**Who needs it**
- Public supply depots (hospital stores, school meals, relief goods) stack cartons on pallets by hand, and staff get hurt.
- They buy by framework tender: lowest compliant price, standard faces, repair by their own technicians.

**Product**
- A six-axis collaborative robot arm on a floor stand, with a vacuum gripper.
- The controller is a separate unit. It supplies 48 V DC, typically 435 W.

**Targets**
- 800 a year.
- Payload 12 kg at the tool face, gripper included.
- Reach 1304 mm, base axis to tool axis.
- Cartons up to 8.5 kg, with tops from 300 × 300 mm.
- Set cartons down with their tops 350 to 1500 mm above the floor, 900 mm out from the base axis.
- Loaded half-turn of the base within 2.5 s, two shifts a day.
- Repeatability ±0.5 mm.
- Arm at most 40 kg (two people lift it); everything at most 150 kg.
- Floor area at most 1300 × 550 mm.
- Arm protected to IP54; indoors, 5 to 40 °C.
- A power failure drops neither arm nor carton.
- A joint's electronics can be changed on site without taking the arm apart.

**Standards and interfaces**
- ISO 10218-1 and ISO/TS 15066, for work beside people without a fence.
- Tool face ISO 9409-1-50-4-M6.
- Arm base 200 mm round, with four M8 on a 170 mm circle and two 8 mm dowels, so that it also fits the depots' present stands.
- Compressed air by 8 mm hose.

**Cost**
- Build cost at most €9,000 for arm, stand and gripper, without the controller.

**Maker**
- A mid-sized robot maker with machining, sheet metal, welding, coating, electronics assembly and test. Regional suppliers offer castings, forgings, mouldings, extrusions, rubber parts, gears, motors and bearings.

**Design reasoning**

**What the far carton asks of the joints**

The rated load alone puts 12 × 9.81 × 1.304 = 154 N·m on the shoulder. With the arm's own weight I estimate 279 N·m there and 136 N·m at the elbow. These are held for two shifts, so they count against lasting ratings.

A half-turn at 120°/s takes 1.5 s, plus 0.5 s for ramps of half a second each. Even if the arm's 33.5 kg and the load all sat 1.42 m out, the base would need 45.5 × 1.42² × 4.19 = 384 N·m, under its peak of 433 N·m.

**How high the shoulder stands**

The cup lips hang 150 mm below wrist 1. For carton tops from 350 to 1500 mm, wrist 1 works between 500 and 1650 mm above the floor. The links are 615 and 572 mm, and the shoulder lies 185 mm above the arm's foot. To reach 900 mm at both heights, the foot must then stand between about 560 and 1220 mm. With the foot on the floor, the top layer would need wrist 1 at 1465 mm above the shoulder, beyond the 1187 mm of both links. On a 1300 mm stand the lowest layer is reached only to about 800 mm.

I take 1050 mm: a 550 mm cabinet and a 500 mm column. A lifting column would also do it, but it adds a seventh drive, and the cost aim speaks against that.

**Links side by side**

A forearm in the upper arm's plane meets it when folding back, and a forked elbow for it takes a bearing on each side. I set the forearm 124.5 mm to one side, so that each joint is one module with one output bearing and the forearm folds back beside the upper arm. The price is a sideways gap of 124.5 − 55 − 50 = 19.5 mm between the tubes near the elbow, where a finger fits. Force limiting has to cover that, and may be too coarse so near the elbow's axis. ISO 13854 asks 25 mm for a finger, which is missed: the forearm must lie 56 + 52 + 25 = 133 mm aside, cable tie and rubber band included. A bend 8.5 mm wider brings the wrist as much nearer the stand, so that the lowered forearm meets the deck sooner. A shoulder housing 8.5 mm longer would set the wrist back out, but alone it moves both tubes and leaves the gap as it is. Whether it must be lengthened along with the bend has to be worked out.

**Three drive sizes, no backlash**

A planetary gear with 3 arcminutes of play moves the tool 1.1 mm at full reach from one joint alone, more than the whole ±0.5 mm band. I use 100:1 strain-wave gears with crossed roller bearings, and a 20-bit encoder on each output.

| Joints | Lasting / peak, N·m | Motor × 100 × 70%, lasting | Speed |
|---|---|---|---|
| Base, shoulder | 281 / 433 | 4.05 → 284 N·m | 120°/s |
| Elbow | 140 / 204 | 2 → 140 N·m | 150°/s |
| Wrists | 34 / 57 | 0.5 → 35 N·m | 210°/s |

One size throughout would be cheaper to stock. But the large drive's bought parts weigh 4.5 kg against 0.9 kg for the small one, and a single large one at the wrist would add 3.6 × 9.81 × 1.187 = 42 N·m at the shoulder. Six sizes would multiply tools and spares, so three it is.

Each drive is a cartridge, tested on the bench. It slides into its housing from the output end and is screwed against an inner ledge. Spring-applied brakes act on the motor shafts. The shoulder's 4 N·m is 400 N·m at the output, before gear friction.

**Housings that widen inside**

The large housing is 144 mm wide inside, between a 120 mm ledge and a 127 mm cap opening. No steel core can be drawn from it, which rules out pressure die casting. Milling it from solid starts with a 12 kg block and leaves a 4 mm shell. Gravity die casting in A356 on sand cores suits 800 arms a year, with only seats, bores and faces machined. Elbow bend, forearm, shoulder cone and foot are cast too.

The upper arm is plain 6061 tube, 110 × 3 mm, bonded and screwed at both ends. At the shoulder's peak it sees 433,000 / 26,300 = 16 MPa, or 20 MPa with a sixth of the wall lost to a screw row. Tripled at the holes' edges that is 60 MPa, against a fatigue strength of about 95 MPa.

Links join by a spigot in a rim, held by radial countersunk screws under a rubber band. At the base, 433 N·m over sixteen M4 at 69 mm radius is 392 N each. Tilting by the shoulder's peak adds up to 784 N, together 877 N of the 4 kN or so that an M4 of class 8.8 bears in shear. Flange bolts would need a wider joint and leave heads for hands to catch on.

**A stand that must be anchored**

The column is square tube, 120 mm below and 100 mm above, with 5 mm walls. Under about 290 N·m its free 500 mm tilts enough to move the tool some 0.2 mm. It passes through the cabinet's deck and floor and is welded to both. Its head is faced, tapped and reamed after the upper tube is welded on, since welding would pull a finished face out of flat.

The cabinet is welded from laser-cut, folded sheet, with deck and front in one 4 mm piece. About the skids' front edge the weight gives 85 × 9.81 × 0.23 + 45.5 × 9.81 × 0.205 = 283 N·m, less than the shoulder's peak. Four M12 anchors hold the stand down: even without the weight, each rear one takes 433 / (2 × 0.43) = 503 N, of several kN that it bears in sound concrete.

**Gripping leaky cardboard**

Four 85 mm cups on a 180 mm square span 265 mm and fit a 300 mm carton. At half the ejector's 80 kPa they pull 4 × 5027 mm² × 0.04 = 804 N, against 83 N of carton. The swing adds 8.5 × 8.6 = 73 N sideways, which at a friction of 0.5 takes 146 N more. Whether the cardboard lets half the vacuum build up is to be tested.

The cups' centre lies 100 mm beside the tool axis, which gains reach over the pallet when they point outward but adds load. With the gripper level, wrist 1 then carries 12 × 9.81 × 0.2165 = 25 N·m from the payload, which leaves 8.5 N·m for the outer wrist, enough for 7.4 kg at wrist 3, where the drive's bought parts weigh 0.9 kg.

The ejector's valve is open without current, so it goes on sucking in a power cut. A non-return valve keeps the vacuum if the air fails, but only briefly on leaky cardboard. As a power cut may stop the compressor too, an air tank must feed the ejector until staff have taken the carton off; its volume is to be worked out.

**Wires inside, hose outside**

Supply and bus run from board to board through the hollow shafts. The 8 mm vacuum hose cannot join them: the wrist's sleeve is 9.8 mm inside and the wires take 3.5 mm. The hose lies along the arm, slides through two eyes and a bush in the deck, and keeps its slack as a loop in the cabinet. A whole turn of the base or of wrist 3 draws on that loop.

Two stop lines run to every drive, and either one alone drops all brakes.

**Building and mending it**

The stand is welded, coated and anchored first. The arm then goes on outward from the foot, each link built on the bench over its harness. Last come caps, gripper and hose.

To reach a drive board, a technician prises off the cap's dome, undoes four screws and lifts the cap. The board has three screws and its plugs.

**Check against the brief**

- Payload 12 kg at full reach: to be tested. By estimate it takes 279 of 281 N·m at the shoulder and 136 of 140 at the elbow, with the load's centre on the tool axis. With the cups pointing outward, a full load adds about 11 N·m and both lasting ratings are missed. That needs stronger drives there, or a load limit in the controller, to which the buyer has yet to agree.
- Cartons of 8.5 kg: not shown. With the cups outward they take about 272 of 281 and 137 of 140 N·m, too close for an estimate. To be worked out again with the links' true weights, and tested.
- Carton tops from 300 × 300 mm: met, the cups span 265 mm, and cups and plate together 278 mm.
- Reach: met, 1315 mm.
- Stacking range: met by the links, 1063 mm at the lowest layer and 1241 mm at the highest. The hose's run at the lowest reaches is to be tested.
- Half-turn: 2.0 s worked out, with nobody near. Time and two-shift duty to be tested.
- Repeatability: to be tested.
- Mass: met for the arm, 33.5 of 40 kg. With stand and gripper it is 120.7 kg, which leaves 29.3 kg for the air tank and scanners.
- Floor area: met by the stand, 1150 × 460 mm over the skids. Whether air tank and scanners stay within 1300 × 550 mm is to be checked.
- IP54: to be tested. The thin output seals are made to order.
- 5 to 40 °C: to be tested. The tool board's 24 V converter has to shed its heat inside a closed housing.
- Power failure: met for the arm at rest, with brakes of 400 against 290 N·m at the shoulder and 200 against 147 N·m at the elbow. How far it runs on from full speed has to be worked out and tested. Missed for the carton if the compressor stops too. Brakes and ejector are chosen for it, but the air tank's volume has to be worked out from the ejector's air use and the time staff need to take the carton off; holding time without air to be tested.
- Change of electronics: to be tested. The harness must come out through the board's centre hole, only 10 mm at the wrists.
- ISO 10218-1 and ISO/TS 15066: missed at full speed and for a finger at the elbow, otherwise to be tested. Collisions are sensed from motor current, which is coarser than torque sensors. At 120°/s and 900 mm out, carton and gripper alone carry 0.5 × 10.7 × 1.9² = 19 J, where ISO/TS 15066 allows a few. Safety laser scanners must slow the arm when anyone comes near, behind a stacked pallet too; their number, places and cost are still to be worked out.
- Tool face, arm base, 48 V and air: met, with four M6 on a 50 mm circle, four M8 and two 8 mm dowels on 170 mm, and an 8 mm hose. Whether the work cycle averages 435 W or less is to be tested.
- Volume: the processes are chosen for 800 a year.
- Cost: not costed. Before release all labour and parts, air tank and scanners included, must be priced against the €9,000. Three drive sizes, castings and folded sheet serve it.

Weak spots still open: with wrist 3 wound far back, the hose may kink at the gripper's feed tee and press on the deck bush, so the first arm is checked there. A kink can cut the cups off and drop a carton, so the controller stops wrist 3 short of it, at an angle still to be found on that arm, and no arm is released before it is set. Wrist 3's wires take a whole turn each way over only 112 mm, so their life is to be tested. Shoulder, elbow and the first two wrists are stopped by the controller before a full turn, where the arm would meet itself or the stand.

The model below doesn't have the wider gap at the elbow, air tank and scanners yet, and isn't released until it has all three.

design.py (build123d, millimetres) builds the pieces and their assembly, and ends with product, the parts list, where each made piece names the folder of its shop programs. Part 1 of 4:

FILE: design.py
"""Six-axis collaborative arm, 12 kg and 1304 mm, on a palletizing stand with a four-cup vacuum gripper."""
import functools
import math
from dataclasses import dataclass, replace

from build123d import *


# ---------------------------------------------------------------- axes and pose
SHOULDER_HEIGHT = 185
UPPER_ARM = 615
FOREARM = 572
WRIST_SIDE = 174  # from the plane through J1 to J5
WRIST_STEP = 116.5  # forearm to J5, and J4 to J6
TOOL_STEP = 103
ARM_HEADING = 222
UPPER_ARM_RISE = 18.3
FOREARM_RISE = -93
FOOT_HEADING = 235  # the way the arm's socket faces

# ---------------------------------------------------------------- fits and threads
SEAM = 0.6  # between a housing and what turns against it
PILOT_PLAY = 0.04  # comes off the spigot
BOND_PLAY = 0.05  # retaining compound
TUBE_PLAY = 0.4  # epoxy in a drawn tube's bore
SEAT_PLAY = 0.12  # in a milled rim
PRESS, BEARING_PRESS, LIGHT_PRESS = 0.04, 0.01, 0.005
WARM_PRESS = 0.025  # a steel ring in aluminium, still tight 45 K above the room
CLOSE_PLAY = 0.02  # pilots that centre the wave generator and the encoder rings
RELIEF, BOND_RELIEF = 0.1, 0.03  # a bearing slides over these diameters
PIN_PRESS, PIN_PLAY, PIN_CLEAR = 0.02, 0.03, 0.1
CLOCK_PIN = (3, 6)
LAP_SCREW, LAP_SCREW_AT = (3, 8), 4.5
LEAD_IN = 0.5
BLIND_THREAD = 7
STOCK = 1.5  # left on castings for machining
PRINT = 25  # a core stands so far out of its casting
PITCH = {2: 0.4, 2.5: 0.45, 3: 0.5, 4: 0.7, 5: 0.8, 6: 1, 8: 1.25}
CLEAR = {2: 2.4, 2.5: 2.9, 3: 3.4, 4: 4.5, 5: 5.5, 6: 6.6, 8: 9}
CAP_HEAD = {2: (3.8, 1.5), 2.5: (4.5, 2), 3: (5.5, 2.5), 4: (7, 3), 5: (8.5, 4), 6: (10, 5), 8: (13, 6)}  # ISO 4762: head, key
SUNK_KEY = {2.5: 1.5, 3: 2, 4: 2.5}
SUNK_HEAD = 2.24  # ISO 10642, times the thread
UP = (Align.CENTER, Align.CENTER, Align.MIN)
DOWN = (Align.CENTER, Align.CENTER, Align.MAX)
FLIP = Rot(180, 0, 0)
TO_X = Rot(0, 90, 0)


def ring(pcd, count, z, start=0, down=False):
    """Places on a bolt circle; each z axis points out of the hole."""
    return [Pos(p.position.X, p.position.Y, z) * Rot(180 * down, 0, 0) for p in PolarLocations(pcd / 2, count, start).local_locations]


def spokes(d, count, z):
    """Places round a cylinder; each z axis points outward."""
    return [Pos(0, 0, z) * p * TO_X for p in PolarLocations(d / 2, count, 180 / count).local_locations]


@dataclass(frozen=True)
class Seat:
    """A spigot in a rim, held by radial countersunk screws under a rubber band. The rim ends at z = 0 and lies below it."""
    outside: float
    bore: float
    depth: float
    band: float
    screw: tuple
    count: int
    rebate = property(lambda s: s.outside - 2)
    band_bore = property(lambda s: s.rebate - BAND_STRETCH)
    band_outside = property(lambda s: s.outside + 1)
    oring = property(lambda s: s.bore - 2 * THIN_CORD)
    stop = property(lambda s: s.bore - 5)
    spigot_bore = property(lambda s: s.rebate - 2 * s.screw[1])

    def corner(self):
        return [Pos(0, 0, THIN_ROOM / 2 - self.depth)]

    def screws(self):
        return spokes(self.rebate, self.count, SUNK_HEAD * self.screw[0] / 2 + 0.8 - self.band)

    def pin(self, out=0):
        """A pin in the spigot enters a notch in the rim."""
        return [Pos(self.bore / 2 + out, 0, SEAM_PIN_Z) * TO_X]


@dataclass(frozen=True)
class Lap:
    """A tube bonded and screwed over a cast spigot. The tube starts at z = 0 and lies above it."""
    outside: float
    wall: float
    depth: float
    count: int
    bore = property(lambda s: s.outside - 2 * s.wall)
    spigot = property(lambda s: s.bore - TUBE_PLAY)
    inside = property(lambda s: s.bore - 9)
    socket = property(lambda s: s.depth + 1)  # a cast tube is bored so deep

    def screws(self):
        return spokes(self.outside, self.count, LAP_SCREW_AT)


LARGE_SEAT = Seat(outside=147, bore=138, depth=12, band=10.5, screw=(4, 12), count=16)
MEDIUM_SEAT = Seat(outside=116, bore=107, depth=11, band=10.5, screw=(4, 12), count=12)
FOREARM_SEAT = Seat(outside=100, bore=91, depth=11, band=10.5, screw=(4, 12), count=12)
SMALL_SEAT = Seat(outside=84, bore=77, depth=8.5, band=8, screw=(3, 8), count=8)
UPPER_LAP = Lap(outside=110, wall=3, depth=28, count=8)
FOREARM_LAP = Lap(outside=85, wall=3, depth=22, count=8)
SPIGOT_GAP = 0.2  # a link stands on the floor of its seat, with its shoulder so far off the rim
SEAM_PIN_Z, SEAM_PIN_OUT, NOTCH_DEPTH = -3, 2, 5
NOTCH_W = CLOCK_PIN[0] + PIN_PLAY
# With the arm stretched upright, a notch in the back of each barrel lines up with that of the rim (or tool housing) which turns against it.
# The band is rolled back, a stepped 3 mm blade is laid in both across the seam, and the joint's zero is stored
ZERO_NOTCH_L, ZERO_NOTCH_DEPTH = 5, 1.5
BAND_STRETCH = 1.2
THIN_CORD, THIN_ROOM, SEAL_CHAMFER = 1, 0.8, 1.4  # an O-ring, squeezed by a fifth, lies in the corner of each seat
STRAP_WIDTH, STRAP_THICK, GUIDE_BORE = 7, 1, 14  # the vacuum hose slides in the straps' eyes
TIE_BAR_D, TIE_BAR_AT, CONE_BAR_AT = 6, 10, -5  # a bar across each housing's spigot and each cone's mouth carries the harness

# ---------------------------------------------------------------- joint modules
CAP_TILT = 8
CAP_LIP = 6
CAP_WALL, CAP_RIM, FACE_WALL = 3, 4, 1.5
CAP_SCREW, CAP_SCREWS = (3, 8), 4
CAP_LUG_D = 7
ORING_CORD, ORING_ROOM = 1.5, 1.15
SEAL_START = 1.2
CAP_GROOVE, CAP_STEP, CAP_SKIRT = 2.9, 0.9, 1.5
LAND_LEAD = (1.4, 1.2)  # off the diameter, and length: leads an output seal's lip on
BEARING_W, STEADY_W, STEADY_SUNK = 7, 4, 0.2
STEADY_SLIP, STEADY_FLOAT = 0.015, 0.8  # the steady bearing's inner ring slides on the hollow shaft, so that its balls take no thrust
SLEEVE_FLOAT = 1.4  # end play of a cable sleeve: 0.3 for the saw, 0.2 for its two stops, and 0.9 that the longest gains on its shaft in 75 K
GEAR_GAP, GEAR_GROOVE_W = 0.2, 2.2  # between circular spline and bearing plate, and the groove of the O-ring there
SHAFT_SEAL_W, SHAFT_LEAD = 4, 2.6
GEAR_STEP, MOTOR_PILOT, CAM_BOSS = 2, 3, 1.5
STACK_DOWEL, FLANGE_DOWEL, DOWEL_OUT = (3, 16), (4, 10), 3
LEDGE_PIN_DEPTH = DOWEL_OUT + 1  # blind, so that no oil creeps along the dowel to the brake
STACK_SUNK = 0.2  # the heads lie so far under the face that meets the ledge
SPRING_W, SPRING_ROOM = 0.9, 0.8
CLIP_PLAY, CLIP_RIM = 0.1, 1.2
RING_SCREW = (2, 3)
FLAT_DEPTH = 0.8
COLLAR_END, PILOT_LENGTH = 8, 2.5
POST_M, POST_AF, POST_HEIGHT, POST_STUD, POST_THREAD = 2.5, 4.5, 8, 5, 6
READER_T, READER_START, READER_SCREW = 1, 30, (POST_M, 6)
READER_DOWEL, READER_DOWEL_IN, READER_DOWEL_START = (2, 14), 4.5, 345
SPACER_HEIGHT, LONG_SPACER_HEIGHT = 13, 16
BOARD_T, BOARD_SCREW, BOARD_HOLE = 1.6, (POST_M, 6), 2.7
GROMMET_FLANGE, GROMMET_LENGTH, GROMMET_TIGHT = 1.5, 3.5, 0.4
MOTOR_LEAD_ANGLE, LEAD_SLANT = -20, 40
STAGE_X, STAGE_Y, STAGE_PITCH, STAGE_HEIGHT = -19, -15, 6, 1  # the row of six power transistors under the two larger drive boards
BRIDGE_ANGLE, BRIDGE_W, BRIDGE_T = 220, 36, 2.5  # the heat bridge under those of base and shoulder
BRIDGE_TIP, BRIDGE_LEG, BRIDGE_SCREW, BRIDGE_HOLE, BRIDGE_WELL = 9, (49.5, 56.5), (3, 35), (52.2, 5), (6, 2.4)
PAD_W, PAD_L, PAD_T, PAD_SQUEEZE = 8, 37, 2, 0.6  # brake, spacer, transistor and bridge stray by 0.35 at most in all
BRIDGE_EDGE = STAGE_X + PAD_W / 2 + 0.5  # the shelf ends at this x, 7 short of the motor plug's pins


@dataclass(frozen=True)
class Board:
    """A round board. A flat toward the branch and three notches pass its leads, and let it lift out between the cap's lugs."""
    d: float
    hole: float
    pcd: float
    flat: float = 0
    notch: float = 0
    notch_w: float = 9
    post_start: float = 60
    pegged: tuple = ()  # its Nano-Fit headers

    def posts(self, z, down=False):
        return ring(self.pcd, 3, z, self.post_start, down)


ARM_BOARD = Board(d=90, hole=16, pcd=80, flat=37, notch=37, post_start=45)
ELBOW_BOARD = replace(ARM_BOARD, pcd=64, post_start=60, pegged=("axis power",))
WRIST_BOARD = Board(d=64, hole=10, pcd=48, flat=27, notch=27, pegged=("axis power", "branch power", "motor"))
TOOL_BOARD = Board(d=62, hole=10, pcd=52, pegged=("axis power",))
PEG_D, PEG_AHEAD, PEG_PITCH = 1.7, 7.18, 2.5  # pegs of the Nano-Fit headers
# x and y of each connector's row of pins, and the way that its plug comes out (None: upward)
SOCKETS = {
    ARM_BOARD: {"axis power": (-21, 27, 270), "branch power": (-6, 18, 0), "axis data": (18, 0, None), "branch data": (30, 1, None),
                "motor": (-5, -19.5, 0), "brake": (0, -33, None), "encoder": (0, 32.5, None)},
    WRIST_BOARD: {"axis power": (-14, 15, 270), "branch power": (-5, 12, 0), "axis data": (12, 0, None), "branch data": (21.5, 1, None),
                  "motor": (-5, -13, 0), "brake": (0, -22.5, None), "encoder": (0, 22.5, None)},
    TOOL_BOARD: {"axis power": (-12, -15, 0), "axis data": (0, 13, None), "tool": (20, 0, None), "button": (-17, -1, None)},
}
SOCKETS[ELBOW_BOARD] = SOCKETS[ARM_BOARD] | {"axis power": (-20, 19, 270), "motor": (-5, -18, 0), "brake": (0, -32.5, None)}


@dataclass(frozen=True)
class Size:
    """One size of joint module. z runs from the output seam toward the cap, x toward the branch."""
    name: str
    d: float  # barrel
    wall: float
    front: float  # seam to the branch's axis
    ball: float  # seam to the centre of the barrel's round end
    crown: float  # from there to the cap's face
    blend: float
    face_d: float  # the white disc in the cap
    lug_angle: float
    seat: Seat  # what the output flange goes into
    gear_d: float
    seal: tuple  # bore, width
    output_z: float  # face of the crossed roller bearing's inner ring
    race_d: float
    race_end: float
    gear_end: float
    cup_d: float
    cam_w: float
    cam_web: float
    gear_pcd: float
    gear_screw: tuple
    gear_count: int
    output_pcd: float
    output_screw: tuple
    output_web: float
    plate_t: float
    flange_t: float
    stack_screw: tuple  # two hold motor, plate and gear together outside the housing
    ledge_d: float
    ledge_t: float
    shaft_d: float
    shaft_bore: float
    land_d: float  # under the shaft seal
    hub: tuple  # the shaft's flange: diameter, thickness
    cam_pcd: float
    cam_screw: tuple
    bearing_d: float
    steady: tuple  # the sealed ball bearing between hollow shaft and wave generator: bore, outside
    clip: tuple  # WR snap ring: groove, thickness, width
    bore_clip: tuple  # BR snap ring: the same
    nest: float  # the rotor reaches so far over the front bearing's hub
    stator: tuple  # outside, bore, stack, end winding
    carrier_wall: float
    carrier_floor: float
    lead_slot_w: float
    brake: tuple  # outside, length, grip of its screws
    brake_pcd: float
    brake_screw: tuple
    hollow: tuple  # collar, outside, bore
    sleeve_wall: float
    bundle: float
    reader_pcd: float
    board: Board
    spacer: float = SPACER_HEIGHT  # from the brake to the board

    cap_d = property(lambda s: math.floor(2 * math.sqrt(s.d ** 2 / 4 - s.crown ** 2)))
    cap_recess = property(lambda s: s.cap_pilot + 2 * ORING_ROOM)
    cap_pilot = property(lambda s: s.cap_d - 7)
    cap_groove = property(lambda s: s.cap_recess - 6)
    cap_opening = property(lambda s: s.cap_d - 9)  # as cast; the groove's cutter runs out into it all round
    cap_pcd = property(lambda s: s.face_d - 8)
    cap_at = property(lambda s: Pos(0, 0, s.ball) * Rot(0, -CAP_TILT, 0) * Pos(0, 0, s.crown))
    zero_at = property(lambda s: Pos(-s.d / 2, 0, SEAM) * Rot(0, -90, 0))
    seal_d = property(lambda s: s.gear_d + 2)
    seal_end = property(lambda s: SEAL_START + s.seal[1])
    head_z = property(lambda s: s.output_z + s.gear_screw[0] + 0.5)
    spline_z = property(lambda s: s.gear_end - GEAR_STEP)
    spline_pilot = property(lambda s: s.ledge_d - 3)
    gear_oring = property(lambda s: s.spline_pilot - 7)
    gear_groove_z = property(lambda s: s.gear_end + GEAR_GAP - ORING_ROOM)
    carrier_z = property(lambda s: s.spline_z + s.plate_t)
    ledge_z = property(lambda s: s.carrier_z + s.flange_t)
    ledge_end = property(lambda s: s.ledge_z + s.ledge_t)
    hub_z = property(lambda s: s.gear_end - s.cam_w + s.cam_web)
    steady_z = property(lambda s: s.hub_z - STEADY_SUNK - STEADY_W)
    plate_z = property(lambda s: s.gear_end + 1)
    front_bearing_z = property(lambda s: s.plate_z + SHAFT_SEAL_W + 1)
    bore_clip_z = property(lambda s: s.front_bearing_z + BEARING_W)
    plate_end = property(lambda s: s.bore_clip_z + s.bore_clip[1] + CLIP_PLAY + CLIP_RIM)
    stack_z = property(lambda s: s.plate_end + 0.5 - s.nest)
    stack_end = property(lambda s: s.stack_z + s.stator[2])
    rear_bearing_z = property(lambda s: s.stack_end + 0.5)
    clip_z = property(lambda s: s.rear_bearing_z + BEARING_W)
    floor_z = property(lambda s: s.stack_end + s.stator[3] + 1)
    brake_z = property(lambda s: s.floor_z + s.carrier_floor)
    brake_end = property(lambda s: s.brake_z + s.brake[1])
    brake_pilot = property(lambda s: s.bearing_d + 2)
    flats = property(lambda s: s.shaft_d - 2 * FLAT_DEPTH)
    shaft_end = property(lambda s: s.brake_end + 4)
    shaft_tip = property(lambda s: s.flats - 0.2)
    track_z = property(lambda s: s.brake_end + 7)  # the magnetic tracks of both encoder rings
    hollow_end = property(lambda s: s.track_z + 2.4)
    ring_hub = property(lambda s: s.hollow[1] + 2 * RING_SCREW[1])
    reader_z = property(lambda s: s.brake_end + POST_HEIGHT)
    reader_d = property(lambda s: s.reader_pcd + 7)
    board_z = property(lambda s: s.brake_end + s.spacer)
    board_top = property(lambda s: s.board_z + BOARD_T)
    ring_split = property(lambda s: s.shaft_d + 3.8)  # between a ball bearing's rings
    winding_d = property(lambda s: s.stator[0] - 4)
    lead_z = property(lambda s: s.stack_end + s.stator[3] - 0.3)

    def gear_holes(self, z):
        return ring(self.gear_pcd, self.gear_count, z, 180 / self.gear_count, down=True)

    def output_holes(self, z):
        return ring(self.output_pcd, 8, z, 22.5, down=True)

    def flange_dowel(self, z, down=False):
        return ring(self.output_pcd, 1, z, 180, down)

    def stack_holes(self, z):
        return ring(self.gear_pcd, 2, z, 90)

    def stack_dowel(self, z, down=False):
        return ring(self.gear_pcd, 1, z, 180, down)

    def motor_ring_screws(self, out=RING_SCREW[1]):
        return spokes(self.shaft_tip + 2 * out, 4, self.shaft_end - 1.7)[:2]

    def output_ring_screws(self):
        return spokes(self.ring_hub, 4, self.track_z + 1.3)[:2]

    def cam_holes(self, z):
        return ring(self.cam_pcd, 4, z, 45)

    def brake_holes(self, z):
        return ring(self.brake_pcd, 3, z)

    def reader_posts(self, z):
        return ring(self.reader_pcd, 3, z, READER_START)

    def reader_dowels(self, z):
        return ring(self.reader_pcd, 2, z, READER_DOWEL_START)

    def cap_holes(self, z):
        return ring(self.cap_pcd, CAP_SCREWS, z, self.lug_angle)

    def lead_slot(self):
        """The round end of the slot in which the motor's leads leave its carrier."""
        return Rot(0, 0, MOTOR_LEAD_ANGLE) * Pos(self.stator[0] / 2, 0, self.stack_end - 0.5)


LARGE = Size("Large", d=152, wall=4, front=90, ball=138, crown=33, blend=6, face_d=121, lug_angle=45, seat=LARGE_SEAT,
             gear_d=142, seal=(130, 6), output_z=8, race_d=96, race_end=30, gear_end=64, cup_d=81, cam_w=14, cam_web=6,
             gear_pcd=131, gear_screw=(5, 65), gear_count=12, output_pcd=66, output_screw=(8, 20), output_web=8,
             plate_t=4, flange_t=5, stack_screw=(3, 16), ledge_d=120, ledge_t=9,
             shaft_d=35, shaft_bore=30, land_d=40, hub=(56, 4), cam_pcd=48, cam_screw=(4, 10),
             bearing_d=47, steady=(30, 37), clip=(34, 1.5, 2.3), bore_clip=(48.2, 1.5, 2.3), nest=3,
             stator=(110, 70, 27, 7), carrier_wall=3, carrier_floor=6, lead_slot_w=12,
             brake=(98, 18, 10), brake_pcd=87, brake_screw=(4, 16), hollow=(34, 28, 25), sleeve_wall=1.5, bundle=3.8,
             reader_pcd=64, board=ARM_BOARD, spacer=LONG_SPACER_HEIGHT)
MEDIUM = Size("Medium", d=122, wall=4, front=62, ball=100, crown=33, blend=12, face_d=90, lug_angle=0, seat=MEDIUM_SEAT,
              gear_d=112, seal=(100, 5), output_z=7, race_d=76, race_end=23, gear_end=44, cup_d=64, cam_w=10, cam_web=4.5,
              gear_pcd=103, gear_screw=(4, 45), gear_count=12, output_pcd=52, output_screw=(6, 16), output_web=7,
              plate_t=3.5, flange_t=4.5, stack_screw=(3, 16), ledge_d=94, ledge_t=8,
              shaft_d=30, shaft_bore=24, land_d=35, hub=(48, 2.5), cam_pcd=42, cam_screw=(3, 6),
              bearing_d=42, steady=(25, 32), clip=(29, 1.5, 2.3), bore_clip=(43.2, 1.5, 2.3), nest=5,
              stator=(85, 61, 20, 6), carrier_wall=3, carrier_floor=5, lead_slot_w=8,
              brake=(80, 15, 11), brake_pcd=70, brake_screw=(3, 16), hollow=(29, 22, 18), sleeve_wall=1, bundle=3.5,
              reader_pcd=64, board=ELBOW_BOARD)
SMALL = Size("Small", d=87, wall=3.5, front=58, ball=94, crown=18, blend=7, face_d=70, lug_angle=0, seat=SMALL_SEAT,
             gear_d=78, seal=(70, 4), output_z=6, race_d=54, race_end=17, gear_end=31, cup_d=51, cam_w=7, cam_web=3.5,
             gear_pcd=71, gear_screw=(3, 35), gear_count=8, output_pcd=38, output_screw=(4, 12), output_web=6,
             plate_t=3.5, flange_t=4.5, stack_screw=(2.5, 12), ledge_d=65, ledge_t=8,
             shaft_d=20, shaft_bore=15.5, land_d=24, hub=(34, 2), cam_pcd=29, cam_screw=(2, 5),
             bearing_d=32, steady=(15, 21), clip=(19.2, 1.2, 1.75), bore_clip=(33, 1.2, 2.1), nest=0,
             stator=(58, 38, 12, 5), carrier_wall=2.5, carrier_floor=4, lead_slot_w=6,
             brake=(56, 13, 8), brake_pcd=48, brake_screw=(2.5, 12), hollow=(19, 14.5, 12), sleeve_wall=1, bundle=3.5,
             reader_pcd=48, board=WRIST_BOARD)
GEAR_RATIO = 100


@dataclass(frozen=True)
class Tee:
    """A T-shaped housing: a barrel for one drive, and a branch that ends in a rim or in a spigot."""
    size: Size
    reach: float
    end: object
    end_at = property(lambda s: Pos(s.reach, 0, s.size.front) * TO_X)


SHOULDER_TEE = Tee(LARGE, 92, LARGE_SEAT)
ELBOW_TEE = Tee(MEDIUM, 73, UPPER_LAP)
FOREARM_TEE = Tee(SMALL, 84, FOREARM_LAP)
WRIST_TEE = Tee(SMALL, WRIST_STEP - SMALL.front, SMALL_SEAT)

# ---------------------------------------------------------------- links
SHOULDER_SIDE = SHOULDER_TEE.reach + LARGE.front
ELBOW_BACK = SHOULDER_SIDE + WRIST_STEP - WRIST_SIDE
LINK_WALL = 4
BEND_REACH = 90
BEND_DROP = ELBOW_BACK - MEDIUM.front
BEND_END = Pos(BEND_REACH, 0, -BEND_DROP) * TO_X
BEND_LEDGE_D, BEND_LEDGE_T = 99, 3  # the floor of the elbow's seat runs on round the throat
# sections of the elbow bend: x and z of the throat, x and z of the back, half the width
BEND_ROWS = [(58, -4, -58, -22, 58), (59, -7, -56, -46, 57.5), (60.5, -9, -47, -71, 56.5), (62.5, -10.5, -31, -92, 55),
             (65, -11.5, -8, -106, 53.5), (68, -12.2, 20, -112, 52), (72, -12.5, 48, -112.5, 50.6)]


@dataclass(frozen=True)
class Taper:
    """A cone that leads from a seat to a tube."""
    seat: Seat
    lap: Lap
    straight: float
    length: float


SHOULDER_CONE = Taper(LARGE_SEAT, UPPER_LAP, straight=22, length=76)
UPPER_TUBE = UPPER_ARM - SHOULDER_TEE.reach - SHOULDER_CONE.length - ELBOW_TEE.reach
FOREARM_TUBE = FOREARM - BEND_REACH - FOREARM_TEE.reach
FOREARM_TAPER = (12, 40, 170)  # from the elbow's rim: where the taper starts, is steepest, and runs out
FOREARM_WALL = 3.5

# ---------------------------------------------------------------- foot
FOOT_D, FOOT_NECK_D, FOOT_FLANGE, FOOT_FLARE = 200, 150, 28, 54
FOOT_HEIGHT = SHOULDER_HEIGHT - LARGE.front
FOOT_ROOM_D, FOOT_LEDGE_D, FOOT_LEDGE_Z = 136, 112, 73
FOOT_PCD, FOOT_BOLT, FOOT_BOLT_Z, SCALLOP_W = 170, (8, 30), 16, 18
FOOT_DOWEL, FOOT_DOWEL_DEPTH, FOOT_SLOT = (8, 20), 11, 1  # one dowel enters a reamed hole, the other a slot that is so much longer
COVER_D, COVER_T, COVER_PCD, COVER_SCREW, COVER_RECESS = 157, 3, 148, (3, 8), (158, 3.2)
COVER_SEAL_D = 141
SOCKET_Z, SOCKET_X, SOCKET_SPOT, SOCKET_THREAD = 18, 94, 27, (20, 1.5, 10)
EARTH_SCREW = (4, 8)
EARTH_AT = Pos(0, 61, FOOT_LEDGE_Z) * FLIP
LUG_T = 0.8
ARM_CABLE_D, PLUG_OUT, PLUG_DROP = 12, 32, 42
foot_bolts = functools.partial(ring, FOOT_PCD, 4, start=45)
foot_dowels = functools.partial(ring, FOOT_PCD, 2, start=90)
cover_holes = functools.partial(ring, COVER_PCD, 4, start=22.5, down=True)

# ---------------------------------------------------------------- tool end, ISO 9409-1-50-4-M6
TOOL_D, TOOL_ROOM_D, TOOL_SEAL_D, TOOL_WEB = 84, 66, 68.8, 4
TOOL_LENGTH = TOOL_STEP - SMALL.front
TOOL_BODY, TOOL_LID, TOOL_LID_PILOT = 34, 8, 2
TOOL_PCD, TOOL_SCREW, TOOL_SCREW_SUNK = 75, (3, 10), 3.5
ISO_PILOT, ISO_RECESS, ISO_RECESS_DEPTH, ISO_PCD, ISO_THREAD, ISO_DOWEL = 63, 31.5, 6, 50, 8, (6, 10)
ISO_PIN_HOLE = (6.01, 6)  # 6 H7; the dowel is pressed into a blind hole of the gripper
TOOL_PORT_Z, TOOL_PORT_X, TOOL_PORT_SPOT, TOOL_PORT_THREAD = -23, 40.5, 17, (12, 1, 7)
TOOL_SOCKET_ANGLE = 45  # a plug has room between the air fittings
TOOL_SOCKET_AT = Rot(0, 0, TOOL_SOCKET_ANGLE) * Pos(TOOL_PORT_X, 0, TOOL_PORT_Z) * TO_X
TOOL_BUTTON_AT = Rot(0, 0, 180) * Pos(TOOL_PORT_X, 0, TOOL_PORT_Z) * TO_X
TOOL_ZERO_AT = Pos(-TOOL_D / 2, 0) * Rot(0, -90, 180)
TOOL_BOARD_Z = -TOOL_WEB - POST_HEIGHT
TOOL_PINS = ["+24VA", "+24VB", "GND", "GND", "DI1", "DI2", "DO1", "DO2", "AI", "AO", "RS485A", "RS485B"]
tool_holes = functools.partial(ring, TOOL_PCD, 8, start=22.5, down=True)
tool_pin = functools.partial(ring, TOOL_PCD, 1, start=270)
iso_holes = functools.partial(ring, ISO_PCD, 4, start=45, down=True)
iso_dowel = functools.partial(ring, ISO_PCD, 1, start=90, down=True)

# ---------------------------------------------------------------- gripper: z = 0 is the tool face
PLATE_W, PLATE_L, PLATE_T, PLATE_FRONT = 210, 250, 10, 45
CUP_FRONT, CUP_PITCH, CUP_D, CUP_HEIGHT = 10, 180, 85, 17
CUP_PLACES = [(side * CUP_PITCH / 2, y) for y in (CUP_FRONT, CUP_FRONT + CUP_PITCH) for side in (-1, 1)]
STEM_THREAD, STEM_HOLE, STEM_TOP, STEM_BORE = (14, 1), 14.5, 11, 5
HOLDER_D, HOLDER_HEIGHT, NUT_AF, NUT_T = 44, 15, 19, 5
G18 = (9.7, 0.907, 6)  # G1/8
HOSE_D, HOSE_BORE, HOSE_Z = 8, 5, 42
FITTING_D, FITTING_ARM, FITTING_GRIP = 15, 23, 15
EYE_D, EYE_BORE, EYE_W, EYE_AT, NIPPLE_HEIGHT = 7, 3.2, 8, 9.5, 9
FEED_SPAN, FEED_Y, FEED_LEAN, TEE_SAG = 74, 66, 55, 15  # the cross line sags, so that the feed tee passes under the wrist
TEE_Y = (FEED_Y, CUP_FRONT + CUP_PITCH / 2)  # the tee beside the feed, and the one midway between the other two cups
POCKET_Y, POCKET_SIZE, POCKET_R = 115, (136, 140, 6), 12  # lightens the plate from below

# ---------------------------------------------------------------- stand
# the cabinet is welded from folded sheet: deck and front are one piece; the back is screwed on last
DECK_Z, DECK_T, DECK_L, DECK_FRONT, DECK_BACK = 550, 4, 1150, -125, 175
DECK_W, DECK_Y = DECK_BACK - DECK_FRONT, (DECK_FRONT + DECK_BACK) / 2
WALL_T, WELD_GAP = 3, 0.25
SKID_W, SKID_L, SKID_T, ANCHOR_D, ANCHOR_PITCH = 80, 460, 10, 14, 400
CABINET_H, CABINET_Z = DECK_Z - SKID_T, (DECK_Z + SKID_T) / 2
RAIL_W, POST_W, MIDDLE_BAY, BAY_CORNER = 33, 30, 280, 2  # the front round its three openings
WIDE_BAY, BAY_H = (DECK_L - MIDDLE_BAY) / 2 - 2 * POST_W, CABINET_H - 2 * RAIL_W
WIDE_X, POST_X = (MIDDLE_BAY + WIDE_BAY) / 2 + POST_W, (MIDDLE_BAY + POST_W) / 2
INSIDE_W, INSIDE_H, RIB_W = DECK_W - 2 * DECK_T, CABINET_H - DECK_T - WALL_T, 40  # a ring-shaped rib stands behind each inner post
DOOR_GAP, DOOR_T = 3, 1.5
DOOR_DEPTH, DOOR_H = 22, BAY_H - 2 * DOOR_GAP  # each door is a folded pan
PIVOT_IN, PIVOT_PLAY, PIVOT_LUG = DOOR_DEPTH / 2, 0.3, (40, 16, 10)  # it turns on two shoulder screws in lugs behind the front
PIVOT_SHOULDER, PIVOT_THREAD, PIVOT_WASHER = (6, 4), (5, 8), (12, 6.4, 1.6)
DOOR_SWING = round(2 * math.degrees(math.atan2(PIVOT_IN + DOOR_GAP, PIVOT_IN)), 1)  # its face then meets the post
LOCK_IN, LOCK_HEAD = 20, (15, 2)
LOCK_THREAD, LOCK_FLATS, LOCK_NUT, LOCK_SPINDLE, LOCK_SQUARE = (12, 1, 12), 10.6, (15, 3), 8, 5
CAM_W, CAM_REACH, CAM_T, CAM_SCREW, CAM_WASHER = 12, 20, 2, (3, 6), (7, 3.2, 0.5)
KEEPER_W, KEEPER_H = 24, 18  # the door shuts against it, and the lock's cam turns behind it
CAM_Z = -DOOR_DEPTH - WALL_T - 0.1
BACK_T, BACK_H, BACK_SCREW, BACK_SCREW_IN, BACK_PITCH, BACK_SCREWS = 2, CABINET_H - 4 * DECK_T, (4, 8), 21, 220, 6  # screws in each row
CONTROLLER_PLATE, CONTROLLER_HOLES, CONTROLLER_THREAD = (240, INSIDE_H, 20), (180, 100, 2, 4), 5
CABLE_HOLES, CABLE_HOLE_Z, CABLE_HOLE_D = (-100, 228), 430, 50
COLUMN_VENT = 16  # lets the air out when the column is welded and stoved
LOWER_COLUMN, UPPER_COLUMN, COLUMN_WALL = (120, 230), (100, 242), 5  # side, length
COLUMN_END = SKID_T - 5  # the column runs on through deck and floor, and is welded to both
LOWER_TUBE = DECK_Z + LOWER_COLUMN[1] - COLUMN_END
STEP_T, HEAD_T, HEAD_PLATE = 10, 18, 20  # the head is faced once the column's top is welded
MOUNT_Z = DECK_Z + LOWER_COLUMN[1] + STEP_T + UPPER_COLUMN[1] + HEAD_T
DECK_HOLE, BUTTON_HOLE, DECK_HOLE_D = (45, -74), (225, -48), 18
HOSE_HOLE, HOSE_HOLE_D, BUSH_D, BUSH_BORE, BUSH_HEIGHT = (118, -10), 30, 38, 22, 6
GLAND_THREAD, GLAND_AF, GLAND_HEIGHT = (16, 1.5, 8), 19, 22
BOX_AT, BOX_SIZE, BOX_HOLES, BOX_GLAND_Z, BUTTON_CABLE_D = (352, -30), (125, 75, 60), [(-53, 0), (53, 0)], 26, 5.2
BOX_GLAND_AT = Pos(-BOX_SIZE[0] / 2, BUTTON_HOLE[1] - BOX_AT[1], BOX_GLAND_Z) * Rot(0, -90, 0)
EJECTOR_AT, EJECTOR_SIZE, EJECTOR_FOOT, EJECTOR_HOLES = (226, 110), (132, 40, 58), (140, 76), [(-58, 29), (58, 29)]
EJECTOR_PORTS = [(EJECTOR_AT[0] + x, EJECTOR_AT[1]) for x in (-15, 20)]  # air and cable, underneath
EJECTOR_FRONT = Pos(0, -EJECTOR_SIZE[1] / 2) * Rot(90, 0, 0)
VACUUM_PORT = Pos(-EJECTOR_SIZE[0] / 2 - 4, 0, 30) * Rot(0, -90, 180)
VACUUM_ELBOW = Pos(*EJECTOR_AT, DECK_Z) * VACUUM_PORT * Pos(0, 0, HOSE_Z - STEM_TOP)
VACUUM_HOLE = (VACUUM_ELBOW.position.X, EJECTOR_AT[1])
SILENCER_W, SILENCER_TIP, SILENCER_CREST, SILENCER_END, SILENCER_SKIRT = 48, (-78, 65), (34, 78), (77, 75), 20
GAUGE_AT, GAUGE_D, GAUGE_DEPTH, DIAL_D, DIAL_Z = EJECTOR_FRONT * Pos(-35, 36), 42, 20, 31, 16
SWITCH_AT, SWITCH_SIZE = EJECTOR_FRONT * Pos(42, 40), (42, 32, 20)
VALVE_AT, VALVE_SIZE = EJECTOR_FRONT * Pos(4, 38), (13, 36, 14)
TOUCH_AT, TOUCH_SIZE, TOUCH_HOLES = (-310, 10), (290, 200, 22), [(-132, 0), (132, 0)]
SCREEN_Y, SCREEN_SIZE = 15, (170, 110, 0.5)
SPARE_HOLES, BLANK_D, BLANK_HEIGHT = [(-HOSE_HOLE[0], HOSE_HOLE[1]), *((x, DECK_HOLE[1]) for x in (-85, 90, 120))], 24, 4
DECK_SCREW, DECK_SCREW_GRIP = (4, 10), 5


# ================================================================ features that many pieces share
def half_section(*points):
    """Half a section for a revolve about z. Points are (diameter, z); a third number chamfers that corner, or rounds it if negative."""
    with BuildSketch(Plane.XZ) as sketch:
        with BuildLine():
            Polyline(*[(-p[0] / 2, p[1]) for p in points], close=True)
        make_face()
        for d, z, edge in (p for p in points if len(p) == 3):
            corner = sketch.vertices().sort_by_distance((-d / 2, z, 0))[0]
            chamfer(corner, edge) if edge > 0 else fillet(corner, -edge)
    return sketch.sketch


def turn(*points, mode=Mode.ADD):
    revolve(half_section(*points), Axis.Z, mode=mode)


def sleeve(outside, bore, z0, z1, mode=Mode.ADD):
    turn((bore, z0), (outside, z0), (outside, z1), (bore, z1), mode=mode)


def drill(places, d, depth):
    with Locations(*places):
        Cylinder(d / 2, depth, align=DOWN, mode=Mode.SUBTRACT)


def tap(places, m, depth):
    """A blind tapped hole: the tap drill runs three pitches on."""
    drill(places, m, depth)
    drill(places, m - PITCH[m], depth + 3 * PITCH[m])


def hole_and_slot(places, d, longer, depth):
    """For two dowels: a hole at the first place, and at the second a slot that points to it."""
    hole, slot = places
    drill([hole], d, depth)
    with BuildSketch(Plane(slot.position, x_dir=hole.position - slot.position, z_dir=(0, 0, 1))) as outline:
        SlotCenterToCenter(longer, d)
    extrude(outline.sketch, amount=-depth, mode=Mode.SUBTRACT)


def countersink(places, m, depth, above=0.1):
    drill(places, CLEAR[m], depth)
    with Locations(*[p * Pos(0, 0, above) for p in places]):
        Cone(m / 2, SUNK_HEAD * m / 2 + above, (SUNK_HEAD - 1) * m / 2 + above, align=DOWN, mode=Mode.SUBTRACT)


def placed(at, places):
    return [at * p for p in places]


@functools.cache
def seat_cut(seat):
    """What is machined off a rim: its face, the bore with its lead-in, and the band's rebate."""
    wide = seat.outside + 12
    with BuildPart() as cut:
        turn((0, -seat.depth), (seat.bore, -seat.depth), (seat.bore, 0, LEAD_IN), (seat.rebate, 0), (seat.rebate, -seat.band),
             (wide, -seat.band), (wide, 2 * STOCK), (0, 2 * STOCK))
    return cut.part


def notch_and_drill(seat, at):
    countersink(placed(at, seat.screws()), seat.screw[0], (seat.rebate - seat.bore) / 2 + 1)
    with Locations(at * Pos(seat.rebate / 2, 0)):
        Box(seat.rebate - seat.bore + 2, NOTCH_W, NOTCH_DEPTH, align=DOWN, mode=Mode.SUBTRACT)


def zero_notch(at):
    with BuildSketch(at) as notch:
        SlotOverall(2 * ZERO_NOTCH_L, NOTCH_W)
    extrude(notch.sketch, amount=ZERO_NOTCH_DEPTH, both=True, mode=Mode.SUBTRACT)


def machine_seat(seat, at):
    add(at * seat_cut(seat), mode=Mode.SUBTRACT)
    notch_and_drill(seat, at)


def tap_spigot(seat):
    drill(seat.screws(), seat.screw[0], seat.screw[1] + 1)
    drill(seat.pin(), CLOCK_PIN[0] - PIN_PRESS, seat.screw[1])


def machine_lap(lap, at):
    with BuildPart(mode=Mode.PRIVATE) as cut:
        turn((lap.outside + 8, 0), (lap.spigot, 0), (lap.spigot, lap.depth, 1), (0, lap.depth), (0, lap.depth + 2 * STOCK),
             (lap.outside + 8, lap.depth + 2 * STOCK))
    add(at * cut.part, mode=Mode.SUBTRACT)
    drill(placed(at, lap.screws()), LAP_SCREW[0], LAP_SCREW[1] + 1)


def tie_bar(length, at):
    """Leaves the harness bar standing in a core."""
    with Locations(at * Rot(90, 0, 0)):
        Cylinder(TIE_BAR_D / 2, length, mode=Mode.SUBTRACT)


# ================================================================ housings
@functools.cache
def tee_skin(tee):
    """The outside of a housing as cast."""
    s, end = tee.size, tee.end
    with BuildPart() as skin:
        with BuildSketch(Plane.XZ):
            with BuildLine():
                Polyline((0, s.ball + s.d / 2), (0, SEAM - STOCK), (-s.d / 2, SEAM - STOCK), (-s.d / 2, s.ball))
                CenterArc((0, s.ball), s.d / 2, 90, 90)
            make_face()
        revolve(axis=Axis.Z)
        with BuildSketch(Plane((0, 0, s.front), x_dir=(0, 0, -1), z_dir=(1, 0, 0))):
            Circle(end.outside / 2)
        extrude(amount=tee.reach + STOCK)
        fillet(skin.edges().filter_by(GeomType.BSPLINE), s.blend)
        split(bisect_by=Plane(s.cap_at).offset(STOCK), keep=Keep.BOTTOM)
        if isinstance(end, Lap):
            with Locations(tee.end_at):
                Cylinder(end.spigot / 2 + STOCK, end.depth + STOCK, align=UP)
    return skin.part


@functools.cache
def branch_room(tee):
    """The room in the branch. The barrel's wall runs on through it as far as the ledge."""
    s, end = tee.size, tee.end
    wide = end.outside - 2 * s.wall
    with BuildPart() as straight:
        if isinstance(end, Lap):
            turn((0, -tee.reach), (wide, -tee.reach), (wide, -10), (end.inside, -3), (end.inside, end.depth + PRINT), (0, end.depth + PRINT))
        else:
            turn((0, -tee.reach), (wide, -tee.reach), (wide, -end.depth - 8), (end.stop, -end.depth - 3), (end.stop, PRINT), (0, PRINT))
    with BuildPart() as room:
        add(tee.end_at * straight.part)
        turn((0, -PRINT), (s.d - 1, -PRINT), (s.d - 1, s.ledge_end, -3), (0, s.ledge_end), mode=Mode.SUBTRACT)
        if isinstance(end, Lap):
            tie_bar(end.outside, tee.end_at * Pos(0, 0, TIE_BAR_AT))
    return room.part


@functools.cache
def tee_room(tee):
    """The inside of a housing as cast."""
    s = tee.size
    inside, bore, ledge = s.d - 2 * s.wall, s.gear_d - 2 * STOCK, s.ledge_d - 2 * STOCK
    with BuildPart() as room:
        with BuildSketch(Plane.XZ):
            with BuildLine():
                Polyline((0, s.ball + inside / 2), (0, s.ledge_end), (-inside / 2, s.ledge_end), (-inside / 2, s.ball))
                CenterArc((0, s.ball), inside / 2, 90, 90)
            make_face()
            fillet(vertices().sort_by_distance((-inside / 2, s.ledge_end, 0))[0], 1.5)
        revolve(axis=Axis.Z)
        split(bisect_by=Plane(s.cap_at).offset(-CAP_LIP), keep=Keep.BOTTOM)
        turn((0, -PRINT), (bore, -PRINT), (bore, s.ledge_z - STOCK, -3), (ledge, s.ledge_z - STOCK, -1.5), (ledge, s.ledge_end), (0, s.ledge_end))
        add(branch_room(tee))
        with BuildSketch(Plane(s.cap_at).offset(-CAP_LIP)):
            Circle(s.cap_opening / 2)
            with PolarLocations(s.cap_pcd / 2 + CAP_LUG_D, CAP_SCREWS, s.lug_angle):
                SlotCenterToCenter(2 * CAP_LUG_D, CAP_LUG_D, mode=Mode.SUBTRACT)
        extrude(amount=CAP_LIP + PRINT)
    return room.part


@functools.cache
def cap_seat_cut(s):
    with BuildPart() as cut:
        turn((0, -ORING_ROOM), (s.cap_groove, -ORING_ROOM), (s.cap_groove, -CAP_GROOVE), (s.cap_recess, -CAP_GROOVE), (s.cap_recess, 0, LEAD_IN),
             (s.cap_d + 4, 0), (s.cap_d + 4, 2 * STOCK), (0, 2 * STOCK))
    return cut.part


def make_housing(tee):
    s = tee.size
    with BuildPart() as housing:
        add(tee_skin(tee))
        add(tee_room(tee), mode=Mode.SUBTRACT)
        # seal seat, gear seat and ledge, bored in one chucking
        turn((0, -PRINT), (s.d + 4, -PRINT), (s.d + 4, SEAM), (s.seal_d, SEAM, LEAD_IN), (s.seal_d, s.seal_end), (s.gear_d, s.seal_end, 0.3),
             (s.gear_d, s.ledge_z), (s.ledge_d, s.ledge_z, LEAD_IN), (s.ledge_d, s.ledge_end + 1), (0, s.ledge_end + 1), mode=Mode.SUBTRACT)
        drill(s.gear_holes(s.ledge_z), s.gear_screw[0], s.ledge_t + 1)
        drill(s.stack_dowel(s.ledge_z, down=True), STACK_DOWEL[0] + PIN_CLEAR, LEDGE_PIN_DEPTH)
        zero_notch(s.zero_at)
        # the cap's face, and the rebate in which its O-ring is squeezed from the side; across the lugs it is a groove
        add(s.cap_at * cap_seat_cut(s), mode=Mode.SUBTRACT)
        drill(placed(s.cap_at, s.cap_holes(0)), CAP_SCREW[0], CAP_LIP + 0.5)
        (machine_lap if isinstance(tee.end, Lap) else machine_seat)(tee.end, tee.end_at)
    return housing.part


def make_shoulder_housing():
    return make_housing(SHOULDER_TEE)


def make_elbow_housing():
    return make_housing(ELBOW_TEE)


def make_forearm_housing():
    return make_housing(FOREARM_TEE)


def make_wrist_housing():
    return make_housing(WRIST_TEE)


CAP_FLOOR = CAP_WALL - ORING_ROOM
CAP_ORING_Z = -CAP_STEP - ORING_CORD / 2
FACE_RIM, FACE_EDGE, FACE_CROWN = 1.4, 2.2, 0.025  # the crown is this share of the diameter
BARB_OUT, BARB_CATCH, BARB_T, BARB_ARC = 0.65, 0.35, 0.7, 10
BARB_ANGLE = 45  # from the gate, whose vestige so lies where the cap leaves it room
PRY_W, PRY_DEPTH = 6, 1.8


def make_cap(s):
    """Its skirt carries the O-ring, so that the screws bear no sealing force; a bead in its rim takes the face's barbs."""
    step, tip, skirt = s.cap_recess - 0.3, 0.2 - CAP_GROOVE, s.cap_pilot - 2 * CAP_SKIRT
    pocket, bead, bead_z = s.face_d + 2 * BARB_OUT + 0.1, s.face_d + 2 * (BARB_OUT - BARB_CATCH), CAP_FLOOR + BARB_T
    with BuildPart() as cap:
        turn((0, -ORING_ROOM), (skirt, -ORING_ROOM), (skirt, tip), (s.cap_pilot, tip, 0.2), (s.cap_pilot, -CAP_STEP), (step, -CAP_STEP), (step, 0),
             (s.cap_d, 0), (s.cap_d, 1), (s.face_d + 3.5, CAP_RIM, -1.5), (pocket, CAP_RIM), (bead, bead_z + (pocket - bead) / 2), (pocket, bead_z),
             (pocket, CAP_FLOOR), (0, CAP_FLOOR))
        countersink(s.cap_holes(CAP_FLOOR), CAP_SCREW[0], CAP_WALL)
    return cap.part


def barbed_dome(s):
    r, rise = s.face_d / 2, s.face_d * FACE_CROWN
    with BuildPart() as face:
        with BuildSketch(Plane.XZ):
            with BuildLine():
                rim = Polyline((r - 0.04, FACE_EDGE), (r, 0), (r - FACE_RIM, 0), (r - FACE_RIM - 0.2, FACE_EDGE - FACE_WALL + 0.2))
                TangentArc((0, FACE_EDGE + rise), rim @ 0, tangent=(1, 0))
                TangentArc((0, FACE_EDGE + rise - FACE_WALL), rim @ 1, tangent=(1, 0))
                Line((0, FACE_EDGE + rise), (0, FACE_EDGE + rise - FACE_WALL))
            make_face()
            fillet(vertices().sort_by_distance(rim @ 1)[0], 0.5)
        revolve(axis=Axis.Z)
        root, crest = s.face_d - 0.4, s.face_d + 2 * BARB_OUT
        barb = revolve(half_section((root, 0), (crest, 0), (crest, BARB_T), (root, BARB_T + (crest - root) / 2)), Axis.Z, BARB_ARC, mode=Mode.PRIVATE)
        with PolarLocations(0, CAP_SCREWS, BARB_ANGLE - BARB_ARC / 2):
            add(barb)
    return face.part


def make_cap_face(s):
    """The dome that hides the cap's screws. It snaps in by four barbs, whose ramps let a screwdriver in its notch lift it out."""
    with BuildPart() as face:
        add(barbed_dome(s))
        with Locations((-s.face_d / 2, 0)):
            Box(2 * PRY_DEPTH, PRY_W, 2 * FACE_EDGE, align=UP, mode=Mode.SUBTRACT)
    return face.part


def cap_face_at(s):
    """Each barb lies over a lug."""
    return s.cap_at * Pos(0, 0, CAP_FLOOR) * Rot(0, 0, s.lug_angle - BARB_ANGLE)


def make_band(seat, widths=1):
    """A rubber ring over a seat's screws, drawn at its free size; it is stretched into the rebate."""
    with BuildPart() as band:
        sleeve(seat.band_outside, seat.band_bore, -seat.band, (widths - 1) * seat.band)
    return band.part


# ================================================================ the drive's made pieces
def output_nose(s):
    """The side of an output flange that faces the gear: seal land, contact face, pilot and cable hole."""
    contact, pilot, top, land_end = s.race_d - 3, s.hollow[0] - PILOT_PLAY, s.output_z + PILOT_LENGTH, s.output_z - 0.5
    return [(s.seal[0], 0), (s.seal[0], land_end - LAND_LEAD[1]), (s.seal[0] - LAND_LEAD[0], land_end), (contact, land_end), (contact - 1, s.output_z),
            (pilot, s.output_z), (pilot, top, LEAD_IN), (s.board.hole, top, LEAD_IN)]

def ream_nose(s):
    drill(s.flange_dowel(s.output_z), FLANGE_DOWEL[0] - PIN_PRESS, DOWEL_OUT + 0.5)


def make_output_flange(s):
    seat, web_z = s.seat, s.output_z - s.output_web
    spigot = seat.bore - SEAT_PLAY
    with BuildPart() as flange:
        turn((s.board.hole, web_z, LEAD_IN), (seat.spigot_bore, web_z, -2), (seat.spigot_bore, -seat.depth, LEAD_IN),
             (spigot, -seat.depth, SEAL_CHAMFER), (spigot, 0, 0.3), *output_nose(s))
        drill(s.output_holes(web_z), CLEAR[s.output_screw[0]], s.output_web)
        ream_nose(s)
        tap_spigot(seat)
    return flange.part


def make_hollow_shaft(s):
    """Carries the output angle back to the encoder; its collar is pressed into the crossed roller bearing, and a ball bearing steadies it."""
    collar, outside, bore = s.hollow
    start, step, shoulder, journal = s.output_z + PILOT_LENGTH + 0.2, s.output_z + COLLAR_END, s.steady[0] + 1.6, s.steady[0] - STEADY_SLIP
    journal_z = s.steady_z - STEADY_FLOAT
    with BuildPart() as shaft:
        turn((bore, start), (collar + PRESS, start, 0.3), (collar + PRESS, step, LEAD_IN), (shoulder, step), (shoulder, journal_z),
             (journal, journal_z), (journal, s.steady_z + STEADY_W), (outside, s.hub_z + 1), (outside, s.hollow_end, 0.3), (bore, s.hollow_end))
    return shaft.part


def sleeve_sizes(s):
    """Outside, start and end of the acetal tube that lines the hollow shaft. It floats between the output flange and the encoder ring's lip."""
    return s.hollow[2] - 0.2, s.output_z + PILOT_LENGTH + SLEEVE_FLOAT / 2, s.hollow_end - SLEEVE_FLOAT / 2


def make_cable_sleeve(s):
    outside, start, end = sleeve_sizes(s)
    with BuildPart() as liner:
        sleeve(outside, outside - 2 * s.sleeve_wall, start, end)
    return liner.part


def ground_faces(s, stock=0):
    """The hardened seal land with its lead-in, and the seats of the front bearing, the rotor and the rear bearing."""
    front, rotor, rear = (s.shaft_d + (stock or fit) for fit in (BEARING_PRESS, -BOND_RELIEF, LIGHT_PRESS))
    return [(s.land_d + stock, s.hub_z + s.hub[1], -0.5), (s.land_d + stock, s.front_bearing_z - SHAFT_LEAD), (s.shaft_d + 2 + stock, s.front_bearing_z),
            (front, s.front_bearing_z), *([] if stock else [(front, s.bore_clip_z), (rotor, s.bore_clip_z), (rotor, s.rear_bearing_z), (rear, s.rear_bearing_z)]),
            (rear, s.clip_z)]


def rotor_shaft_turned(s, stock=0):
    hub, groove, groove_end = s.hub[0] - CLOSE_PLAY, s.clip[0], s.clip_z + s.clip[1] + CLIP_PLAY
    tail, recess = s.shaft_d - RELIEF, s.steady[1] - 2
    with BuildPart() as shaft:
        turn((s.shaft_bore, s.hub_z + 0.6), (recess, s.hub_z + 0.6), (recess, s.hub_z), (hub, s.hub_z, LEAD_IN), (hub, s.hub_z + s.hub[1]),
             *ground_faces(s, stock), (groove, s.clip_z), (groove, groove_end), (tail, groove_end), (tail, s.brake_end + 0.5, 0.3),
             (s.shaft_tip, s.brake_end + 0.5), (s.shaft_tip, s.shaft_end, 0.3), (s.shaft_bore, s.shaft_end, 0.3))
    return shaft.part


def make_rotor_shaft(s):
    with BuildPart() as shaft:
        add(rotor_shaft_turned(s))
        # two flats drive the brake disc
        with Locations((0, 0, s.brake_z + s.brake[1] / 2)), GridLocations(s.flats + 4, 0, 2, 1):
            Box(4, s.shaft_d, s.brake[1], align=UP, mode=Mode.SUBTRACT)
        drill(s.cam_holes(s.hub_z + s.hub[1]), CLEAR[s.cam_screw[0]], s.hub[1])
    return shaft.part


def make_bearing_plate(s):
    """Sits on the circular spline's pilot and so centres the wave generator. It shuts the grease in by an O-ring that lies inside
    the pilot and all holes. A shoulder and a snap ring hold the front bearing both ways."""
    outside, hub, pilot, web = s.gear_d - 2 * SEAT_PLAY, s.bearing_d + 4, s.stator[0] + BOND_PLAY - PILOT_PLAY, s.carrier_z + MOTOR_PILOT
    recess, seat, lip = s.spline_pilot + CLOSE_PLAY, s.bearing_d - WARM_PRESS, s.land_d + 3
    groove, groove_end, seal_end = s.bore_clip[0], s.plate_end - CLIP_RIM, s.plate_z + SHAFT_SEAL_W
    with BuildPart() as plate:
        turn((s.bearing_d, s.plate_z, LEAD_IN), (s.cup_d + 1, s.plate_z), (s.cup_d + 3, s.gear_end + GEAR_GAP), (recess, s.gear_end + GEAR_GAP),
             (recess, s.spline_z, 0.3), (outside, s.spline_z, 0.3), (outside, s.carrier_z, 0.3), (pilot, s.carrier_z), (pilot, web, 0.3), (hub, web, -1),
             (hub, s.plate_end, 0.3), (seat, s.plate_end, 0.3), (seat, groove_end), (groove, groove_end), (groove, s.bore_clip_z), (seat, s.bore_clip_z),
             (seat, s.front_bearing_z), (lip, s.front_bearing_z), (lip, seal_end), (s.bearing_d, seal_end))
        drill(s.gear_holes(s.spline_z), CLEAR[s.gear_screw[0]], s.plate_t)
        drill(s.stack_holes(s.carrier_z), CLEAR[s.stack_screw[0]], s.plate_t)
        drill(s.stack_dowel(s.carrier_z), STACK_DOWEL[0] + PIN_CLEAR, s.plate_t)
    return plate.part


def winding_room(s):
    """Inner and outer diameter and start of the ring-shaped pocket for the rear end winding."""
    return s.bearing_d + 4, s.stator[0] - 2, s.rear_bearing_z + 0.5


def carrier_turned(s):
    outside, body, bore = s.gear_d - 2 * SEAT_PLAY, s.stator[0] + 2 * s.carrier_wall, s.stator[0] + BOND_PLAY
    (_, pocket, hub_z), lip, lip_z = winding_room(s), s.bearing_d - 4, s.clip_z + SPRING_ROOM
    floating = s.bearing_d + 0.02  # the wave washer slides this ring
    pilot, top = s.brake_pilot - PILOT_PLAY, s.brake_z + PILOT_LENGTH  # centres the brake, and with it the encoders' reader
    with BuildPart() as carrier:
        turn((bore, s.carrier_z, LEAD_IN), (outside, s.carrier_z, 0.3), (outside, s.ledge_z, LEAD_IN), (body, s.ledge_z), (body, s.brake_z, 1),
             (pilot, s.brake_z), (pilot, top, 0.3), (lip, top), (lip, lip_z), (floating, lip_z), (floating, hub_z, 0.3), (pocket, hub_z),
             (pocket, s.stack_end), (bore, s.stack_end))
    return carrier.part


def make_motor_carrier(s):
    hub, pocket, hub_z = winding_room(s)
    with BuildPart() as carrier:
        add(carrier_turned(s))
        sleeve(pocket, hub, hub_z, s.floor_z, mode=Mode.SUBTRACT)
        drill(s.gear_holes(s.carrier_z), CLEAR[s.gear_screw[0]], s.flange_t)
        countersink(s.stack_holes(s.ledge_z - STACK_SUNK), s.stack_screw[0], s.flange_t, 2 * STACK_SUNK)
        drill(s.stack_dowel(s.ledge_z), STACK_DOWEL[0] + PIN_CLEAR, s.flange_t)
        drill(s.brake_holes(s.brake_z), s.brake_screw[0], s.carrier_floor)
        if s is LARGE:
            drill(placed(BRIDGE_AT, bridge_holes(0)), BRIDGE_SCREW[0], s.carrier_floor)
        with BuildSketch(s.lead_slot() * Pos(s.lead_slot_w / 2, 0)):
            SlotCenterToCenter(s.lead_slot_w, s.lead_slot_w)
        extrude(amount=s.brake_z - s.stack_end + 1, mode=Mode.SUBTRACT)
    return carrier.part


BRIDGE_AT = Rot(0, 0, BRIDGE_ANGLE) * Pos(0, 0, LARGE.brake_z) * Rot(90, 0, 0)
BRIDGE_HEIGHT = LARGE.spacer + LARGE.brake[1] - STAGE_HEIGHT - PAD_T + PAD_SQUEEZE
BRIDGE_TOP = LARGE.brake_z + BRIDGE_HEIGHT
SHELF_EDGE_AT = BRIDGE_AT.inverse() * Pos(BRIDGE_EDGE, STAGE_Y, BRIDGE_TOP)  # its y runs along the slanted edge, its x away from the shelf


def bridge_holes(height):
    return [Pos(BRIDGE_HOLE[0], height, side * BRIDGE_HOLE[1]) * Rot(-90, 0, 0) for side in (-1, 1)]


def bridge_section(foot=0):
    (inner, outer), shelf = BRIDGE_LEG, BRIDGE_HEIGHT - BRIDGE_T
    return [(inner, foot), (outer, foot), (outer, BRIDGE_HEIGHT), (BRIDGE_TIP, BRIDGE_HEIGHT), (BRIDGE_TIP, shelf), (inner - 10, shelf), (inner, shelf - 4)]


def make_heat_bridge():
    """Leads the power stage's heat past the brake into the motor carrier, and so to the housing."""
    with BuildPart() as bridge:
        with BuildSketch():
            Polygon(*bridge_section(), align=None)
        extrude(amount=BRIDGE_W / 2, both=True)
        drill(bridge_holes(BRIDGE_HEIGHT), CLEAR[BRIDGE_SCREW[0]], BRIDGE_HEIGHT)
        drill(bridge_holes(BRIDGE_HEIGHT), *BRIDGE_WELL)
        with Locations(SHELF_EDGE_AT):
            Box(BRIDGE_W, 2 * PAD_L, 4 * BRIDGE_T, align=(Align.MIN, Align.CENTER, Align.CENTER), mode=Mode.SUBTRACT)
    return bridge.part


def make_board(board):
    with BuildPart() as bare:
        with BuildSketch():
            Circle(board.d / 2)
            Circle(board.hole / 2, mode=Mode.SUBTRACT)
            if board.flat:
                with Locations((board.flat, 0)):
                    Rectangle(board.d, board.d, align=(Align.MIN, Align.CENTER), mode=Mode.SUBTRACT)
                with PolarLocations(board.notch + 10, 3, 90, 270):
                    RectangleRounded(20, board.notch_w, 2, mode=Mode.SUBTRACT)
        extrude(amount=BOARD_T)
        drill(board.posts(BOARD_T), BOARD_HOLE, BOARD_T)
        for use, (x, y, facing) in SOCKETS[board].items():
            if use in board.pegged:
                span = PEG_PITCH * (2 if use == "motor" else 1)
                drill([Pos(x, y, BOARD_T) * Rot(0, 0, facing) * Pos(PEG_AHEAD, side * span / 2) for side in (-1, 1)], PEG_D, BOARD_T)
    return bare.part


# ================================================================ the drive's bought pieces
def roller_row(s, play):
    # the square groove of the crossed rollers, which are drawn as one with the inner ring
    middle, half = (s.output_z + s.race_end) / 2, (s.race_end - s.output_z) / 4
    return [(s.race_d + play, middle - half), (s.race_d + play + 2 * half, middle), (s.race_d + play, middle + half)]


def make_roller_outer_ring(s):
    nose = s.gear_pcd - CAP_HEAD[s.gear_screw[0]][0] - 1
    with BuildPart() as outer:
        turn((s.race_d + 0.1, s.race_end), (s.gear_d - PILOT_PLAY, s.race_end, 0.3), (s.gear_d - PILOT_PLAY, s.head_z), (nose, s.head_z),
             (nose, s.output_z + 0.5), (s.race_d + 0.1, s.output_z + 0.5), *roller_row(s, 0.1))
        drill(s.gear_holes(s.head_z), CLEAR[s.gear_screw[0]], s.race_end)
    return outer.part


def output_thread(s):
    return s.race_end - s.output_z - 2


def make_roller_inner_ring(s):
    collar, bore, step = s.hollow[0], s.steady[0] + 2, s.output_z + COLLAR_END
    with BuildPart() as inner:
        turn((collar, s.output_z, LEAD_IN), (s.race_d, s.output_z), *roller_row(s, 0), (s.race_d, s.race_end), (bore, s.race_end), (bore, step),
             (collar, step))
        drill(s.output_holes(s.output_z), s.output_screw[0], output_thread(s))
        drill(s.flange_dowel(s.output_z, down=True), FLANGE_DOWEL[0] + PIN_PLAY, FLANGE_DOWEL[1] - DOWEL_OUT + 0.5)
    return inner.part


def make_flexspline(s):
    boss, bore, z = s.cup_d * 0.62, s.steady[0] + 2, s.race_end
    with BuildPart() as cup:
        turn((bore, z), (boss, z), (boss, z + 1), (s.cup_d, z + 1, -1.4), (s.cup_d, s.gear_end), (s.cup_d - 1.2, s.gear_end),
             (s.cup_d - 1.2, z + 1.6, -0.8), (boss, z + 1.6), (boss, z + 3), (bore, z + 3))
    return cup.part
